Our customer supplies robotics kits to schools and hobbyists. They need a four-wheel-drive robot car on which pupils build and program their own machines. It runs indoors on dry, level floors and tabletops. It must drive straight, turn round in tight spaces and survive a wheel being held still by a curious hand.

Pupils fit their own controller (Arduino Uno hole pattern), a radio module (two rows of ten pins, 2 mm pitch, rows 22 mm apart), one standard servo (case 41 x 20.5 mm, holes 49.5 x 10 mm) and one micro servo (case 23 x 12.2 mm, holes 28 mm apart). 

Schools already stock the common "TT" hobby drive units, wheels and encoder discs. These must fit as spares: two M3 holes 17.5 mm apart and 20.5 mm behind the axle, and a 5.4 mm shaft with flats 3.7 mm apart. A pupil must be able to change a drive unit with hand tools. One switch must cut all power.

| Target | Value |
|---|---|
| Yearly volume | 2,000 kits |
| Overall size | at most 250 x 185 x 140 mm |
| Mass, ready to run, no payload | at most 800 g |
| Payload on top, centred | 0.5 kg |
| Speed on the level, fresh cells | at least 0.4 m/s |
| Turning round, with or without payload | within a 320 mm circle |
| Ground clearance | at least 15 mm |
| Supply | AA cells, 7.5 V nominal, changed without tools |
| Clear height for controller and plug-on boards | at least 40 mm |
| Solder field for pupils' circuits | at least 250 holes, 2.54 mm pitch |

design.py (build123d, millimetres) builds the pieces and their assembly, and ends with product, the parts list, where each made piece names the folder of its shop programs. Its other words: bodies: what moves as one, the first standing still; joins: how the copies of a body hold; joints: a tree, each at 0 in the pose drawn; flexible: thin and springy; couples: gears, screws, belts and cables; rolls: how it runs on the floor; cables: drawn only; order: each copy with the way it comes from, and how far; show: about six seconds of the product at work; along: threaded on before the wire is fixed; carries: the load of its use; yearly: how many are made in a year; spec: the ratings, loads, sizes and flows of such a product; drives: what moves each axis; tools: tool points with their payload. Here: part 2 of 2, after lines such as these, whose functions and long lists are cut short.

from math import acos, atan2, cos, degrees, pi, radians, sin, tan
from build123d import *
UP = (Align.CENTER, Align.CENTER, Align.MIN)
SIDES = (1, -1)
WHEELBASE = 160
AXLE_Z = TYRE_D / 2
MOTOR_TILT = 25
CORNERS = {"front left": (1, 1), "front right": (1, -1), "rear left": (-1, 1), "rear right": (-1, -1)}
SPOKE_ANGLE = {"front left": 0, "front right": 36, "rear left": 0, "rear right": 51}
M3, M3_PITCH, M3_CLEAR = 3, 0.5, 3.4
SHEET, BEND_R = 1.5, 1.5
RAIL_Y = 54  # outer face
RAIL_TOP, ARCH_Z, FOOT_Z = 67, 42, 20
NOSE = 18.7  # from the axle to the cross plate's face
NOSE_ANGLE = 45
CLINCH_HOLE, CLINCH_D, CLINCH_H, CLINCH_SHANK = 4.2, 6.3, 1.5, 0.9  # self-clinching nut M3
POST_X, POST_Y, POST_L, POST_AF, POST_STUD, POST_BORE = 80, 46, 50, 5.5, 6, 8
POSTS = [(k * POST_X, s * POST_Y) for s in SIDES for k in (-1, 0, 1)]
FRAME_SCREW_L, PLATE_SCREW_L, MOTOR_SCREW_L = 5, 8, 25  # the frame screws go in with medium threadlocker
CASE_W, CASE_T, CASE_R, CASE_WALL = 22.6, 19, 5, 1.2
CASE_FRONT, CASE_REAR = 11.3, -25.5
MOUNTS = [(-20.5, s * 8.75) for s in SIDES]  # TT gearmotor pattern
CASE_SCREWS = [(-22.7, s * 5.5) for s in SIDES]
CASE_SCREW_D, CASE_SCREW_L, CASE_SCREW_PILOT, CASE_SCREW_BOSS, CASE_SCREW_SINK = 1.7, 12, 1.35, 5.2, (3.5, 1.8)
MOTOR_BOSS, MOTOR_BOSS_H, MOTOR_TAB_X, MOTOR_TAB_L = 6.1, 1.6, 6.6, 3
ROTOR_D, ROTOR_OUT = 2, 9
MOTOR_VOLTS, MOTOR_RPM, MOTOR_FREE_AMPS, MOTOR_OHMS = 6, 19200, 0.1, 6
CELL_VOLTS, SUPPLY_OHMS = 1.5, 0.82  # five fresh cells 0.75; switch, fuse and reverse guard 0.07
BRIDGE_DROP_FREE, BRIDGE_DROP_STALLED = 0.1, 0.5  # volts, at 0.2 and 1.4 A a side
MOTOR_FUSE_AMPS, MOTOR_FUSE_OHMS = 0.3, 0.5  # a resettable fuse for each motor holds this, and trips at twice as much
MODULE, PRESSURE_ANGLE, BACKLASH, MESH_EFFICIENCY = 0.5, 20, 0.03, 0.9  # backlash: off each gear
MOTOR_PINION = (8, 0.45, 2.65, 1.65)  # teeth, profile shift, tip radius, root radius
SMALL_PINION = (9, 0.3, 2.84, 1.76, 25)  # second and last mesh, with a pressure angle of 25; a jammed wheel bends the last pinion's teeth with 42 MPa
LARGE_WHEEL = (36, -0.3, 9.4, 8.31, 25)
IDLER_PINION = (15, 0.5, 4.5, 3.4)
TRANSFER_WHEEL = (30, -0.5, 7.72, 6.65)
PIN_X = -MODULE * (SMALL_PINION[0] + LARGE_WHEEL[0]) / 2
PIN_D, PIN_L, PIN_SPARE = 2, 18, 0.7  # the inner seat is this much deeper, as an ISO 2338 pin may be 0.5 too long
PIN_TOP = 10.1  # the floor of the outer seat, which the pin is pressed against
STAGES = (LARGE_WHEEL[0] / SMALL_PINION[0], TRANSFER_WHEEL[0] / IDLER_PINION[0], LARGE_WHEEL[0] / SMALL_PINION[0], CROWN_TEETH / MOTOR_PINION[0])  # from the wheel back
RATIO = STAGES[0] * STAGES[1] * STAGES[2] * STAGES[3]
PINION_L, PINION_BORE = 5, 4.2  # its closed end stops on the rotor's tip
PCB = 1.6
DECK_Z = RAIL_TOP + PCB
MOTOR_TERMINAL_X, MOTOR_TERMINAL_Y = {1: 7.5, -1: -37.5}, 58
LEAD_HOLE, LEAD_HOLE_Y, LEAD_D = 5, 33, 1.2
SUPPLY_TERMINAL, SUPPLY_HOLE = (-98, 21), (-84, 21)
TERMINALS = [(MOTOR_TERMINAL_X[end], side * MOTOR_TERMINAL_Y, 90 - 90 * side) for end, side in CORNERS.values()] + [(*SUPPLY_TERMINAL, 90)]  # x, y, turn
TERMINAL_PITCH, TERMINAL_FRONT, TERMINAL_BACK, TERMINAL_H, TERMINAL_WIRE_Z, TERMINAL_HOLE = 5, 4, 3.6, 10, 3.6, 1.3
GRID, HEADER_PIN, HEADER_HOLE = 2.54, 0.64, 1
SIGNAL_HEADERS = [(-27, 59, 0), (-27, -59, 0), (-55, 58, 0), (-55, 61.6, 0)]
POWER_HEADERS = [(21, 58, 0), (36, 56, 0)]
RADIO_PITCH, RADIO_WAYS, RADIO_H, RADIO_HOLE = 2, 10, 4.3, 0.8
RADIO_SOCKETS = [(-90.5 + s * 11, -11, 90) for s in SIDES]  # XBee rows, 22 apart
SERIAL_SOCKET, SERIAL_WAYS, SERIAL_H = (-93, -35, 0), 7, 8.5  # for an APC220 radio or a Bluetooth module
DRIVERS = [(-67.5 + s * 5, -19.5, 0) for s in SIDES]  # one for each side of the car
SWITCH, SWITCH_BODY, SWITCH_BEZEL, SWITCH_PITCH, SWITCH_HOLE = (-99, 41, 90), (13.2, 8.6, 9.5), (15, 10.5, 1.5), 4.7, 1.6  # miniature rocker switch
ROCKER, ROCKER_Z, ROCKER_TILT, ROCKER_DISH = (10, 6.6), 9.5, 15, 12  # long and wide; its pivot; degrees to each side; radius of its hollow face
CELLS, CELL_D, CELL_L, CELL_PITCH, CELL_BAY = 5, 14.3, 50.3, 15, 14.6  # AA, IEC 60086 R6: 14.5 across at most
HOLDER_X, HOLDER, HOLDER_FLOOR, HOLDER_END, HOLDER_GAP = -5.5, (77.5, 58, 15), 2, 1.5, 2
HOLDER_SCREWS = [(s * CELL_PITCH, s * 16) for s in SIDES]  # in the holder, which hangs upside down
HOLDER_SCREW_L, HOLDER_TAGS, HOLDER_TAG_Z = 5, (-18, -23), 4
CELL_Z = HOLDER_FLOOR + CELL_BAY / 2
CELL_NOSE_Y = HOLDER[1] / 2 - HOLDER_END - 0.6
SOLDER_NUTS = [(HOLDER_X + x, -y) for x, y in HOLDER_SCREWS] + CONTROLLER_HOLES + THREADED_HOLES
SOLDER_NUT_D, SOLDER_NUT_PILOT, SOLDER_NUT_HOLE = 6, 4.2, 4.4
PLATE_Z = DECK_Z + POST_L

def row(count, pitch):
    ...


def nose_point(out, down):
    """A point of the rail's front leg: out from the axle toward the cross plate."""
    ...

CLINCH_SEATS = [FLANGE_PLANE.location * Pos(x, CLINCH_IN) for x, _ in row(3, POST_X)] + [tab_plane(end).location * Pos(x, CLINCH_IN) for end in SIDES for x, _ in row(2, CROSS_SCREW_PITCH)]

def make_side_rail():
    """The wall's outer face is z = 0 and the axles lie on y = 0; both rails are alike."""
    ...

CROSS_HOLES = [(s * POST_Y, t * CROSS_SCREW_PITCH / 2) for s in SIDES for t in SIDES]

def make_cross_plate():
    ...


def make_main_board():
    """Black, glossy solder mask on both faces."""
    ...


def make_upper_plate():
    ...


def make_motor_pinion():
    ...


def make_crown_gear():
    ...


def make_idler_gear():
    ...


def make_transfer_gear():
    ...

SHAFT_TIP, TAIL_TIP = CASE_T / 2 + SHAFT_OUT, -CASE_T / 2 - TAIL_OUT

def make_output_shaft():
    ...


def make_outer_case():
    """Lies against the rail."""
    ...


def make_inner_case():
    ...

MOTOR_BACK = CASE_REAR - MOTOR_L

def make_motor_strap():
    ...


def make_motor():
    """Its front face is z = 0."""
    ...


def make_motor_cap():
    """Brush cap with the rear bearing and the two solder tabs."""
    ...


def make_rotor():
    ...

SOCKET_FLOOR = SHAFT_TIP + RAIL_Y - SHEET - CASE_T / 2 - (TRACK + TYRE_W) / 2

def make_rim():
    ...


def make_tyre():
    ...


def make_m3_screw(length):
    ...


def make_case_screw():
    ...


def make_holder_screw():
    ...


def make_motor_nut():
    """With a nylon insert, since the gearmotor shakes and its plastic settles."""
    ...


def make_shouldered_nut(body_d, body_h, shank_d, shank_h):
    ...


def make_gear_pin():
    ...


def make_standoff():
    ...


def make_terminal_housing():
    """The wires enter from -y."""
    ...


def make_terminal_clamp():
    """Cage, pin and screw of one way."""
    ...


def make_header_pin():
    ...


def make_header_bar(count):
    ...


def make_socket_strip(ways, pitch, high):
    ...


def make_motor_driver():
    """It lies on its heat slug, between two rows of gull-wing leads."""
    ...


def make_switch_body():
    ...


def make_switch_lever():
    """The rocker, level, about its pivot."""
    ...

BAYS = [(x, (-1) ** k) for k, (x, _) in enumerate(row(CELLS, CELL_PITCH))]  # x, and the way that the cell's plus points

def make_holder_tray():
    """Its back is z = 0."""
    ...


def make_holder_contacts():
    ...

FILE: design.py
def make_cell():
    with BuildPart() as cell:
        Cylinder(CELL_D / 2, CELL_L - 1.2, align=UP)
        fillet(cell.edges().filter_by(GeomType.CIRCLE), 0.5)
        Cylinder(2.55, CELL_L, align=UP)
    return cell.part


# ======== Places
def meshed(angle, teeth, toward, mate_teeth):
    """The turn of a gear that lies in the direction toward from its mate, which stands at angle."""
    return toward + 180 + 180 / mate_teeth - (angle - toward) * teeth / mate_teeth


def drive_places(corner):
    """Where the pieces of one wheel's drive lie, with their teeth in mesh."""
    end, side = CORNERS[corner]
    tilt, spoke = radians(MOTOR_TILT), radians(SPOKE_ANGLE[corner])
    plane = Plane((end * WHEELBASE / 2, side * (RAIL_Y - SHEET - CASE_T / 2), AXLE_Z), x_dir=(end * cos(tilt), 0, -sin(tilt)), z_dir=(0, side, 0))
    way = Vector(cos(spoke), 0, sin(spoke))
    wheel = degrees(atan2(way.dot(plane.y_dir), way.dot(plane.x_dir)))
    transfer = meshed(wheel, LARGE_WHEEL[0], 180, SMALL_PINION[0])
    idler = meshed(transfer, TRANSFER_WHEEL[0], 0, IDLER_PINION[0])
    crown = meshed(idler, LARGE_WHEEL[0], 180, SMALL_PINION[0])
    rotor = 180 / MOTOR_PINION[0] - (crown - 180) * STAGES[3]
    case = plane.location
    motor = case * Plane.YZ.offset(CASE_REAR).location
    return {"plane": plane, "case": case, "motor": motor, "rotor": motor * Rot(0, 0, rotor), "pinion": motor * Pos(0, 0, ROTOR_OUT - PINION_BORE) * Rot(0, 0, rotor),
            "pin": case * Pos(PIN_X, 0, PIN_TOP - PIN_L), "crown": case * Pos(PIN_X, 0) * Rot(0, 0, crown), "idler": case * Rot(0, 0, idler),
            "transfer": case * Pos(PIN_X, 0) * Rot(0, 0, transfer), "shaft": case * Rot(0, 0, wheel), "wheel": case * Pos(0, 0, SHAFT_TIP - SOCKET_FLOOR) * Rot(0, 0, wheel)}


def on_deck(part):
    return Pos(part[0], part[1], DECK_Z) * Rot(0, 0, part[2])


DRIVES = [drive_places(corner) for corner in CORNERS]
RAILS = [Plane((0, side * RAIL_Y, AXLE_Z), x_dir=(side, 0, 0), z_dir=(0, -side, 0)).location for side in SIDES]
CROSS_PLANES = [Plane((end * nose_point(NOSE - SHEET, 0)[0], 0, AXLE_Z + nose_point(NOSE - SHEET, 0)[1]), x_dir=(0, 1, 0), z_dir=(end * sin(radians(NOSE_ANGLE)), 0, cos(radians(NOSE_ANGLE)))) for end in SIDES]
FLIP = Rot(180, 0, 0)
CLINCH_PLACES = [rail * seat * Pos(0, 0, -SHEET) * FLIP for rail in RAILS for seat in CLINCH_SEATS]
HOLDER_PLACE = Pos(HOLDER_X, 0, RAIL_TOP - HOLDER_GAP) * FLIP

if __name__ == "__main__":
    rail, cross_plate, clinch_nut = make_side_rail(), make_cross_plate(), make_shouldered_nut(CLINCH_D, CLINCH_H, CLINCH_HOLE, CLINCH_SHANK)
    inner_case, outer_case, strap, case_screw, gear_pin = make_inner_case(), make_outer_case(), make_motor_strap(), make_case_screw(), make_gear_pin()
    motor, motor_cap, rotor, pinion = make_motor(), make_motor_cap(), make_rotor(), make_motor_pinion()
    crown, idler, transfer, shaft, rim, tyre = make_crown_gear(), make_idler_gear(), make_transfer_gear(), make_output_shaft(), make_rim(), make_tyre()
    frame_screw, plate_screw, motor_screw, motor_nut = make_m3_screw(FRAME_SCREW_L), make_m3_screw(PLATE_SCREW_L), make_m3_screw(MOTOR_SCREW_L), make_motor_nut()
    standoff, terminal, clamp, radio_socket = make_standoff(), make_terminal_housing(), make_terminal_clamp(), make_socket_strip(RADIO_WAYS, RADIO_PITCH, RADIO_H)
    signal_bar, power_bar, header_pin, motor_driver = make_header_bar(3), make_header_bar(2), make_header_pin(), make_motor_driver()
    solder_nut, holder_screw, cell = make_shouldered_nut(SOLDER_NUT_D, HOLDER_GAP, SOLDER_NUT_PILOT, PCB - 0.2), make_holder_screw(), make_cell()
    assembly = Compound(children=[
        *[at * rail for at in RAILS],  # Side rail
        *[at * clinch_nut for at in CLINCH_PLACES],  # Clinch nut
        *[plane.location * cross_plate for plane in CROSS_PLANES],  # Cross plate
        *[plane.location * Pos(x, y, SHEET) * frame_screw for plane in CROSS_PLANES for x, y in CROSS_HOLES],  # Frame screw
        *[at["case"] * inner_case for at in DRIVES],  # Inner gear case
        *[at["case"] * outer_case for at in DRIVES],  # Outer gear case
        *[at["case"] * Pos(x, y, CASE_T / 2 - CASE_SCREW_SINK[1]) * case_screw for at in DRIVES for x, y in CASE_SCREWS],  # Case screw
        *[at["pin"] * gear_pin for at in DRIVES],  # Gear pin
        *[at["crown"] * crown for at in DRIVES],  # Crown gear
        *[at["idler"] * idler for at in DRIVES],  # Idler gear
        *[at["transfer"] * transfer for at in DRIVES],  # Transfer gear
        *[at["shaft"] * shaft for at in DRIVES],  # Output shaft
        *[at["motor"] * motor for at in DRIVES],  # Motor
        *[at["motor"] * motor_cap for at in DRIVES],  # Motor brush cap
        *[at["rotor"] * rotor for at in DRIVES],  # Motor rotor
        *[at["pinion"] * pinion for at in DRIVES],  # Motor pinion
        *[at["case"] * strap for at in DRIVES],  # Motor strap
        *[at["case"] * Pos(x, y, CASE_T / 2 + SHEET) * motor_screw for at in DRIVES for x, y in MOUNTS],  # Motor screw
        *[at["case"] * Pos(x, y, -CASE_T / 2) * FLIP * motor_nut for at in DRIVES for x, y in MOUNTS],  # Motor nut
        *[at["wheel"] * rim for at in DRIVES],  # Rim
        *[at["wheel"] * tyre for at in DRIVES],  # Tyre
        Pos(0, 0, RAIL_TOP) * make_main_board(),  # Main board-1
        *[on_deck(part) * terminal for part in TERMINALS],  # Terminal block
        *[on_deck(part) * Pos(at) * clamp for part in TERMINALS for at in row(2, TERMINAL_PITCH)],  # Terminal clamp
        *[on_deck(part) * signal_bar for part in SIGNAL_HEADERS],  # Signal header
        *[on_deck(part) * Pos(at) * header_pin for part in SIGNAL_HEADERS for at in row(3, GRID)],  # Signal pin
        *[on_deck(part) * power_bar for part in POWER_HEADERS],  # Power header
        *[on_deck(part) * Pos(at) * header_pin for part in POWER_HEADERS for at in row(2, GRID)],  # Power pin
        *[on_deck(part) * radio_socket for part in RADIO_SOCKETS],  # Radio socket
        on_deck(SERIAL_SOCKET) * make_socket_strip(SERIAL_WAYS, GRID, SERIAL_H),  # Serial socket-1
        *[on_deck(part) * motor_driver for part in DRIVERS],  # Motor driver
        on_deck(SWITCH) * make_switch_body(),  # Power switch-1
        on_deck(SWITCH) * Pos(0, 0, ROCKER_Z) * Rot(0, ROCKER_TILT, 0) * make_switch_lever(),  # Switch lever-1
        *[Pos(x, y, RAIL_TOP) * FLIP * solder_nut for x, y in SOLDER_NUTS],  # Solder nut
        HOLDER_PLACE * make_holder_tray(),  # Cell holder-1
        HOLDER_PLACE * make_holder_contacts(),  # Holder contacts-1
        *[HOLDER_PLACE * Pos(x, y, HOLDER_FLOOR) * holder_screw for x, y in HOLDER_SCREWS],  # Holder screw
        *[HOLDER_PLACE * Pos(x, way * (CELL_NOSE_Y - CELL_L), CELL_Z) * Rot(-90 * way, 0, 0) * cell for x, way in BAYS],  # Cell
        *[Pos(x, y, DECK_Z) * standoff for x, y in POSTS],  # Standoff
        Pos(0, 0, PLATE_Z) * make_upper_plate(),  # Upper plate-1
        *[Pos(x, y, PLATE_Z + PCB) * plate_screw for x, y in POSTS],  # Plate screw
    ])


# ======== Product
def copies(name, count, first=1):
    return [f"{name}-{k}" for k in range(first, first + count)]


def xyz(v):
    return [round(c, 4) for c in Vector(v)]


def point(place, *at):
    return xyz((place * Pos(*at)).position)


def put(names, way, travel):
    return {"put": names, "from": xyz(way), "travel": travel}


def axis_of(place):
    return Plane(place).z_dir


def motor_lead(corner, pole):
    """From a motor's tab, up through the board, into its terminal. Pole 1 is the upper tab; the red lead is on the same tab of every gearmotor."""
    end, side = CORNERS[corner]
    plane = drive_places(corner)["plane"]
    across = plane.y_dir * (1 if plane.y_dir.Z > 0 else -1)
    tab = plane.origin + plane.x_dir * (MOTOR_BACK - MOTOR_TAB_L) + across * pole * MOTOR_TAB_X
    x = MOTOR_TERMINAL_X[end]
    hole, leaves = x + 0.9 * pole, -plane.x_dir
    if end > 0:
        below = [((hole + 7, side * (LEAD_HOLE_Y + 2), RAIL_TOP - 6.5 + 2 * pole), (-1, -side * 0.4, 0.5))] if pole < 0 else [((hole + 7, side * (LEAD_HOLE_Y + 2.5), RAIL_TOP - 5.5), (-1, -side * 0.5, 0))]
    elif pole > 0:  # soldered across its tab, which lies beside the hole
        leaves, below = (0, -side, 0), []
    else:
        below = [((tab.X + 5, side * (LEAD_HOLE_Y + 4.5), tab.Z + 4), (0, -side, 0.3)), ((hole + 9, side * (LEAD_HOLE_Y - 1), RAIL_TOP - 11), (-1, 0, 0.4))]
    clamp = x + pole * TERMINAL_PITCH / 2
    way = [(tab, leaves), *below, ((hole, side * LEAD_HOLE_Y, RAIL_TOP + PCB / 2), (0, 0, 1)), ((hole + 0.5 * pole, side * (LEAD_HOLE_Y + 6.3), DECK_Z + 5.2), (0, side, 0)),
           ((clamp, side * (MOTOR_TERMINAL_Y - 7), DECK_Z + TERMINAL_WIRE_Z), (0, side, 0)), ((clamp, side * MOTOR_TERMINAL_Y, DECK_Z + TERMINAL_WIRE_Z), (0, side, 0))]
    return {"d": LEAD_D, "finish": "red plastic" if pole == end * side else "black plastic", "through": [["frame", xyz(at), xyz(Vector(to).normalized())] for at, to in way]}


def supply_lead(pole):
    """From the holder's tag, up through the board, into the supply terminal."""
    x, y = SUPPLY_HOLE
    tag = point(HOLDER_PLACE, -HOLDER[0] / 2 - 3, HOLDER_TAGS[pole > 0], HOLDER_TAG_Z)
    way = [(tag, (-1, 0, 0)), ((x + 7, y + pole, tag[2]), (-1, 0, 0)), ((x, y + pole, RAIL_TOP), (-0.4, 0, 1)),
           ((x - 7, y + pole * 2.2, DECK_Z + TERMINAL_WIRE_Z), (-1, 0.15 * pole, 0)), ((SUPPLY_TERMINAL[0], y + pole * TERMINAL_PITCH / 2, DECK_Z + TERMINAL_WIRE_Z), (-1, 0, 0))]
    return {"d": LEAD_D, "finish": "red plastic" if pole > 0 else "black plastic", "through": [["frame", xyz(at), xyz(Vector(to).normalized())] for at, to in way]}


# What the drives give in the car. On 6 V by itself a gearmotor runs free at 160 rpm and stalls at 0.19 N m and 1 A
VOLTS = CELLS * CELL_VOLTS
FREE_VOLTS = MOTOR_VOLTS - MOTOR_FREE_AMPS * MOTOR_OHMS  # of these, what the turning rotor holds against
TORQUE_AN_AMP = FREE_VOLTS / (MOTOR_RPM * pi / 30) * RATIO * MESH_EFFICIENCY ** len(STAGES)  # N m at the wheel
LOOP_OHMS = MOTOR_OHMS + MOTOR_FUSE_OHMS + len(CORNERS) * SUPPLY_OHMS  # for one motor, with all four alike
STALL_AMPS = (VOLTS - BRIDGE_DROP_STALLED) / LOOP_OHMS
# Rated is what the motor's fuse holds for good; it turns the empty car on the spot. With the payload such a turn takes 0.06 N m and is short duty, and against a wall the tyres slip at 0.074
RATED, PEAK = [round((amps - MOTOR_FREE_AMPS) * TORQUE_AN_AMP, 3) for amps in (MOTOR_FUSE_AMPS, STALL_AMPS)]
SPEED = round((VOLTS - BRIDGE_DROP_FREE - MOTOR_FREE_AMPS * LOOP_OHMS) / FREE_VOLTS * MOTOR_RPM / RATIO * 6)  # degrees a second

bodies, joints, couples, drives, joins, gearmotors, mounting, wheels = {"frame": []}, [], [], [], [], [], [], []
for n, (corner, at) in enumerate(zip(CORNERS, DRIVES), 1):
    side, outward, ahead = CORNERS[corner][1], at["plane"].z_dir, at["plane"].x_dir
    train = [("wheel", "shaft", [f"Output shaft-{n}", f"Rim-{n}", f"Tyre-{n}"]), ("transfer", "transfer", [f"Transfer gear-{n}"]), ("idler", "idler", [f"Idler gear-{n}"]),
             ("crown", "crown", [f"Crown gear-{n}"]), ("rotor", "rotor", [f"Motor pinion-{n}", f"Motor rotor-{n}"])]
    for name, place, members in train:
        bodies[f"{corner} {name}"] = members
        joints.append({"name": f"{corner} {name}", "type": "hinge", "on": "frame", "moves": f"{corner} {name}", "at": point(at[place], 0, 0, 0), "axis": xyz(ahead * side) if name == "rotor" else [0, 1, 0]})
    for slow, fast, ratio in zip(train, train[1:], STAGES):
        couples.append({"follows": f"{corner} {fast[0]}", "drive": f"{corner} {slow[0]}", "ratio": -ratio, "between": [fast[2][0], slow[2][0]]})
    drives.append({"joint": f"{corner} wheel", "by": [f"Motor-{n}", f"Motor rotor-{n}"], "rated": RATED, "peak": PEAK, "speed": SPEED})
    joins += [[f"Gear pin-{n}", f"Outer gear case-{n}", "press"], [f"Gear pin-{n}", f"Inner gear case-{n}", "press"], [f"Motor pinion-{n}", f"Motor rotor-{n}", "press"], [f"Rim-{n}", f"Output shaft-{n}", "press"],
              [f"Tyre-{n}", f"Rim-{n}", "snap"], [f"Motor strap-{n}", f"Inner gear case-{n}", "snap"], [f"Motor strap-{n}", f"Outer gear case-{n}", "snap"]]
    gearmotors += [
        {"group": f"{corner} motor", "steps": [{"put": [f"Motor-{n}", f"Motor brush cap-{n}", f"Motor rotor-{n}"]}, put([f"Motor pinion-{n}"], ahead, 10)]},
        {"group": f"{corner} gearmotor", "steps": [
            {"put": [f"Outer gear case-{n}"]}, *[put([f"{piece}-{n}"], -outward, 32) for piece in ("Gear pin", "Output shaft", "Transfer gear", "Idler gear", "Crown gear", "Inner gear case")],
            put(copies("Case screw", 2, 2 * n - 1), outward, 20), put([f"@{corner} motor"], -ahead, 25), put([f"Motor strap-{n}"], -ahead, 30)]},
        {"group": f"{corner} wheel", "steps": [{"put": [f"Rim-{n}"]}, put([f"Tyre-{n}"], outward, 30)]}]
    mounting.append([put([f"@{corner} gearmotor"], -outward, 25), put(copies("Motor screw", 2, 2 * n - 1), outward, 30), put(copies("Motor nut", 2, 2 * n - 1), -outward, 10)])
    wheels.append(put([f"@{corner} wheel"], outward, 20))

bodies["switch lever"] = ["Switch lever-1"]
joints.append({"name": "power switch", "type": "hinge", "on": "frame", "moves": "switch lever", "at": point(on_deck(SWITCH), 0, 0, ROCKER_Z), "axis": [1, 0, 0], "range": [0, 2 * ROCKER_TILT],
               "holds_by": ["Switch lever-1", "Power switch-1"]})
solder_nuts = copies("Solder nut", len(SOLDER_NUTS))
soldered = copies("Terminal clamp", 10) + copies("Signal pin", 3 * len(SIGNAL_HEADERS)) + copies("Power pin", 4) + copies("Radio socket", 2) + ["Serial socket-1", "Power switch-1"] + copies("Motor driver", len(DRIVERS)) + solder_nuts
joins += [[name, "Main board-1", "solder"] for name in soldered] + [[name, "Cell holder-1", "snap"] for name in copies("Cell", CELLS)]
joins += [[f"Clinch nut-{k + 1}", f"Side rail-{k // len(CLINCH_SEATS) + 1}", "press"] for k in range(len(CLINCH_PLACES))]
joins += [[f"{kind} pin-{k + 1}", f"{kind} header-{k // ways + 1}", "press"] for kind, ways, parts in (("Signal", 3, SIGNAL_HEADERS), ("Power", 2, POWER_HEADERS)) for k in range(ways * len(parts))]
above, below = (0, 0, 1), (0, 0, -1)
rail_groups = [{"group": f"rail {k + 1}", "steps": [
    {"put": [f"Side rail-{k + 1}"]}, *[put([f"Clinch nut-{j + 1}"], axis_of(CLINCH_PLACES[j]), 5) for j in range(k * len(CLINCH_SEATS), (k + 1) * len(CLINCH_SEATS))], *mounting[k], *mounting[k + 2]]} for k in range(2)]
# The solder nuts are pasted and reflowed first, with the board upside down; the motor drivers follow in the top side's pass
deck_group = {"group": "deck", "steps": [
    {"put": ["Main board-1"]}, put(solder_nuts, below, 10), put(copies("Motor driver", len(DRIVERS)), above, 10),
    *[put([f"{housing}-{k + 1}", *copies(metal, ways, k * ways + 1)], above, 10)
      for housing, metal, ways, parts in (("Terminal block", "Terminal clamp", 2, TERMINALS), ("Signal header", "Signal pin", 3, SIGNAL_HEADERS), ("Power header", "Power pin", 2, POWER_HEADERS)) for k in range(len(parts))],
    put(copies("Radio socket", 2) + ["Serial socket-1"], above, 10), put(["Power switch-1", "Switch lever-1"], above, 10),
    put(["Cell holder-1", "Holder contacts-1"], below, 10), put(copies("Holder screw", 2), below, 25)]}

MOTOR = f"brushed DC motor 130, {MOTOR_VOLTS} V, {MOTOR_RPM} rpm free at {MOTOR_FREE_AMPS} A, stall 2.4 mN m at 1 A, knurled shaft end"
TERMINAL = "screw terminal for boards, 2 ways, 5.0 pitch, 300 V, 10 A"
ROCKER_SWITCH = "rocker switch SPDT for boards, bezel 15 x 10.5, 5 A"
CELL_HOLDER = "battery holder 5 x AA, 77.5 x 58 x 15, solder tags, 7.5 V"
YELLOW, BLACK_MASK = "#f7d80a plastic", "#3b3836 plastic"  # the second is glossy solder mask

product = {
    "name": "Four-wheel-drive robot car kit",
    "yearly": 2000,
    "pieces": {
        "Side rail": {"folder": "side_rail", "material": "aluminium 5052-H32", "finish": "black paint"},
        "Cross plate": {"folder": "cross_plate", "material": "aluminium 5052-H32", "finish": "black paint"},
        "Main board": {"folder": "main_board", "material": "FR4", "finish": BLACK_MASK},
        "Upper plate": {"folder": "upper_plate", "material": "FR4", "finish": BLACK_MASK},
        "Inner gear case": {"folder": "inner_gear_case", "material": "ABS", "finish": YELLOW},
        "Outer gear case": {"folder": "outer_gear_case", "material": "ABS", "finish": YELLOW},
        "Motor pinion": {"folder": "motor_pinion", "material": "PA6", "finish": "white plastic"},
        "Crown gear": {"folder": "crown_gear", "material": "acetal (POM)", "finish": "white plastic"},
        "Idler gear": {"folder": "idler_gear", "material": "PA6", "finish": "white plastic"},
        "Transfer gear": {"folder": "transfer_gear", "material": "acetal (POM)", "finish": "white plastic"},
        "Output shaft": {"folder": "output_shaft", "material": "PA6", "finish": "white plastic"},
        "Motor strap": {"folder": "motor_strap", "material": "PP", "finish": "clear", "flexible": True},
        "Rim": {"folder": "rim", "material": "ABS", "finish": YELLOW},
        "Tyre": {"folder": "tyre", "material": "rubber NR", "finish": "black rubber"},
        "Motor": {"bought": MOTOR, "material": "steel", "finish": "zinc steel", "grams": 15},
        "Motor brush cap": {"bought": MOTOR, "material": "nylon, brass", "finish": "black plastic", "grams": 1.2},
        "Motor rotor": {"bought": MOTOR, "material": "steel", "finish": "steel", "grams": 0.9},
        "Gear pin": {"bought": f"ISO2338 {PIN_D}x{PIN_L}"},
        "Case screw": {"bought": f"TAPPING {CASE_SCREW_D}x{CASE_SCREW_L}"},
        "Motor screw": {"bought": f"ISO7045 M3x{MOTOR_SCREW_L}"},
        "Motor nut": {"bought": "ISO10511 M3"},
        "Clinch nut": {"bought": "CLINCH M3"},
        "Frame screw": {"bought": f"ISO7045 M3x{FRAME_SCREW_L}"},
        "Plate screw": {"bought": f"ISO7045 M3x{PLATE_SCREW_L}"},
        "Holder screw": {"bought": f"ISO10642 M3x{HOLDER_SCREW_L}"},
        "Standoff": {"bought": "male-female hexagon standoff M3 x 50 + 6, 5.5 across flats, nylon", "material": "nylon", "finish": "#e4e2cf plastic", "grams": 1.5,
                     "threads": [{"male": True, "d": M3, "pitch": M3_PITCH, "from": [0, 0, 0], "to": [0, 0, -POST_STUD]}, {"male": False, "d": M3, "pitch": M3_PITCH, "from": [0, 0, POST_L], "to": [0, 0, POST_L - POST_BORE]}]},
        "Solder nut": {"bought": "surface-mount spacer nut M3 x 2, tinned steel", "material": "steel, tinned", "finish": "tin", "grams": 0.4,
                       "threads": [{"male": False, "d": M3, "pitch": M3_PITCH, "from": [0, 0, HOLDER_GAP], "to": [0, 0, 0.2 - PCB]}]},
        "Terminal block": {"bought": TERMINAL, "material": "pa66", "finish": "#12965a plastic", "grams": 0.5},
        "Terminal clamp": {"bought": TERMINAL, "material": "brass, tinned", "finish": "tin", "grams": 0.6},
        "Signal header": {"bought": "pin strip for boards, 3 ways, 2.54 pitch, tinned", "material": "pbt", "finish": "black plastic", "grams": 0.06},
        "Signal pin": {"bought": "pin strip for boards, 3 ways, 2.54 pitch, tinned", "material": "brass, tinned", "finish": "tin", "grams": 0.04},
        "Power header": {"bought": "pin strip for boards, 2 ways, 2.54 pitch, tinned", "material": "pbt", "finish": "black plastic", "grams": 0.04},
        "Power pin": {"bought": "pin strip for boards, 2 ways, 2.54 pitch, tinned", "material": "brass, tinned", "finish": "tin", "grams": 0.04},
        "Radio socket": {"bought": "socket strip for boards, 10 ways, 2.0 pitch", "material": "phosphor bronze contacts in pbt", "finish": "black plastic", "grams": 0.24},
        "Serial socket": {"bought": "socket strip for boards, 7 ways, 2.54 pitch", "material": "phosphor bronze contacts in pbt", "finish": "black plastic", "grams": 0.6},
        "Motor driver": {"bought": "dual MOSFET full-bridge motor driver DRV8833PWP, HTSSOP-16, 3 A with its bridges in parallel", "material": "tinned copper leads in epoxy", "finish": "black plastic", "grams": 0.06},
        "Power switch": {"bought": ROCKER_SWITCH, "material": "brass contacts in pa66", "finish": "black plastic", "grams": 1.5},
        "Switch lever": {"bought": ROCKER_SWITCH, "material": "pom", "finish": "black plastic", "grams": 0.3},
        "Cell holder": {"bought": CELL_HOLDER, "material": "pp", "finish": "black plastic", "grams": 16},
        "Holder contacts": {"bought": CELL_HOLDER, "material": "spring steel, nickel plated", "finish": "nickel", "grams": 2.5, "flexible": True},
        "Cell": {"bought": "CELL AA", "grams": 23},
    },
    "bodies": bodies,
    "joins": joins,
    "joints": joints,
    "couples": couples,
    "drives": drives,
    "rolls": {"along": [1, 0, 0], "wheels": [[f"{corner} wheel", f"Tyre-{n}"] for n, corner in enumerate(CORNERS, 1)]},
    "tools": [{"on": "Upper plate-1", "at": [0, 0, PLATE_Z + PCB], "payload_kg": 0.5}],
    "carries": [{"on": ["Upper plate-1"], "newtons": 5}],
    # Rails: 7.5 V, 2.9 A with all four motors stalled and 3.9 A at most, from five AA cells by the supply leads to J1, through the power switch SW1, which is the stop, the fuse F1 and the reverse guard Q1.
    #        5 V, 1 A from the converter U2 for the logic, the lamps and the buyer's controller (J11). The booster U6 keeps 6 V at its input from as little as 2.5 V; a start on cells of 1.25 V leaves 3.3 V, or less if they are worn.
    #        The booster's diode D1 keeps a controller on USB from feeding the motors. 3.3 V, 0.3 A from U3 for the radio socket.
    # Left motors: DRV8833 U1 with its bridges in parallel (3 A), terminals J3 front and J5 rear, an input for each direction at J7. Right motors: a second DRV8833, U7, J4 and J6, inputs at J8.
    # Each motor has its own fuse, F2 to F5, which a jammed wheel's 0.96 A trips.
    # The buyer's controller gives those inputs, and the buzzer's at J15; without it pull-downs keep the motors off. There are no brakes, encoders or sensors, and the upper plate carries no circuit.
    # Each motor has a red and a black lead of 0.34 mm2; the deck has a plus mark at each red lead's clamp
    "cables": [motor_lead(corner, pole) for corner in CORNERS for pole in SIDES] + [supply_lead(pole) for pole in SIDES],
    # The leads have no step: they are soldered to the tabs before the gearmotors are bolted in, drawn through the deck as it is laid on, and clamped before the upper plate goes on
    "order": [
        *gearmotors, *rail_groups, deck_group,
        {"put": ["@rail 1"]}, put(["@rail 2"], (0, -1, 0), 30),
        *[step for k, plane in enumerate(CROSS_PLANES) for step in (put([f"Cross plate-{k + 1}"], plane.z_dir, 15), put(copies("Frame screw", 4, 4 * k + 1), plane.z_dir, 10))],
        put(["@deck"], above, 30), put(copies("Standoff", 6), above, 15), put(["Upper plate-1"], above, 10), put(copies("Plate screw", 6), above, 10),
        *wheels, put(copies("Cell", CELLS), below, 20)],
    "show": [{"move": {"roll": 250}, "seconds": 2.5}, {"move": {"roll": -100}, "seconds": 2.5}, {"move": {"roll": 0}, "seconds": 1}, {"move": {"power switch": 2 * ROCKER_TILT}, "seconds": 0.5}],
    "spec": {"grams": 680, "size": [226, 168, 123], "volts": VOLTS},
}
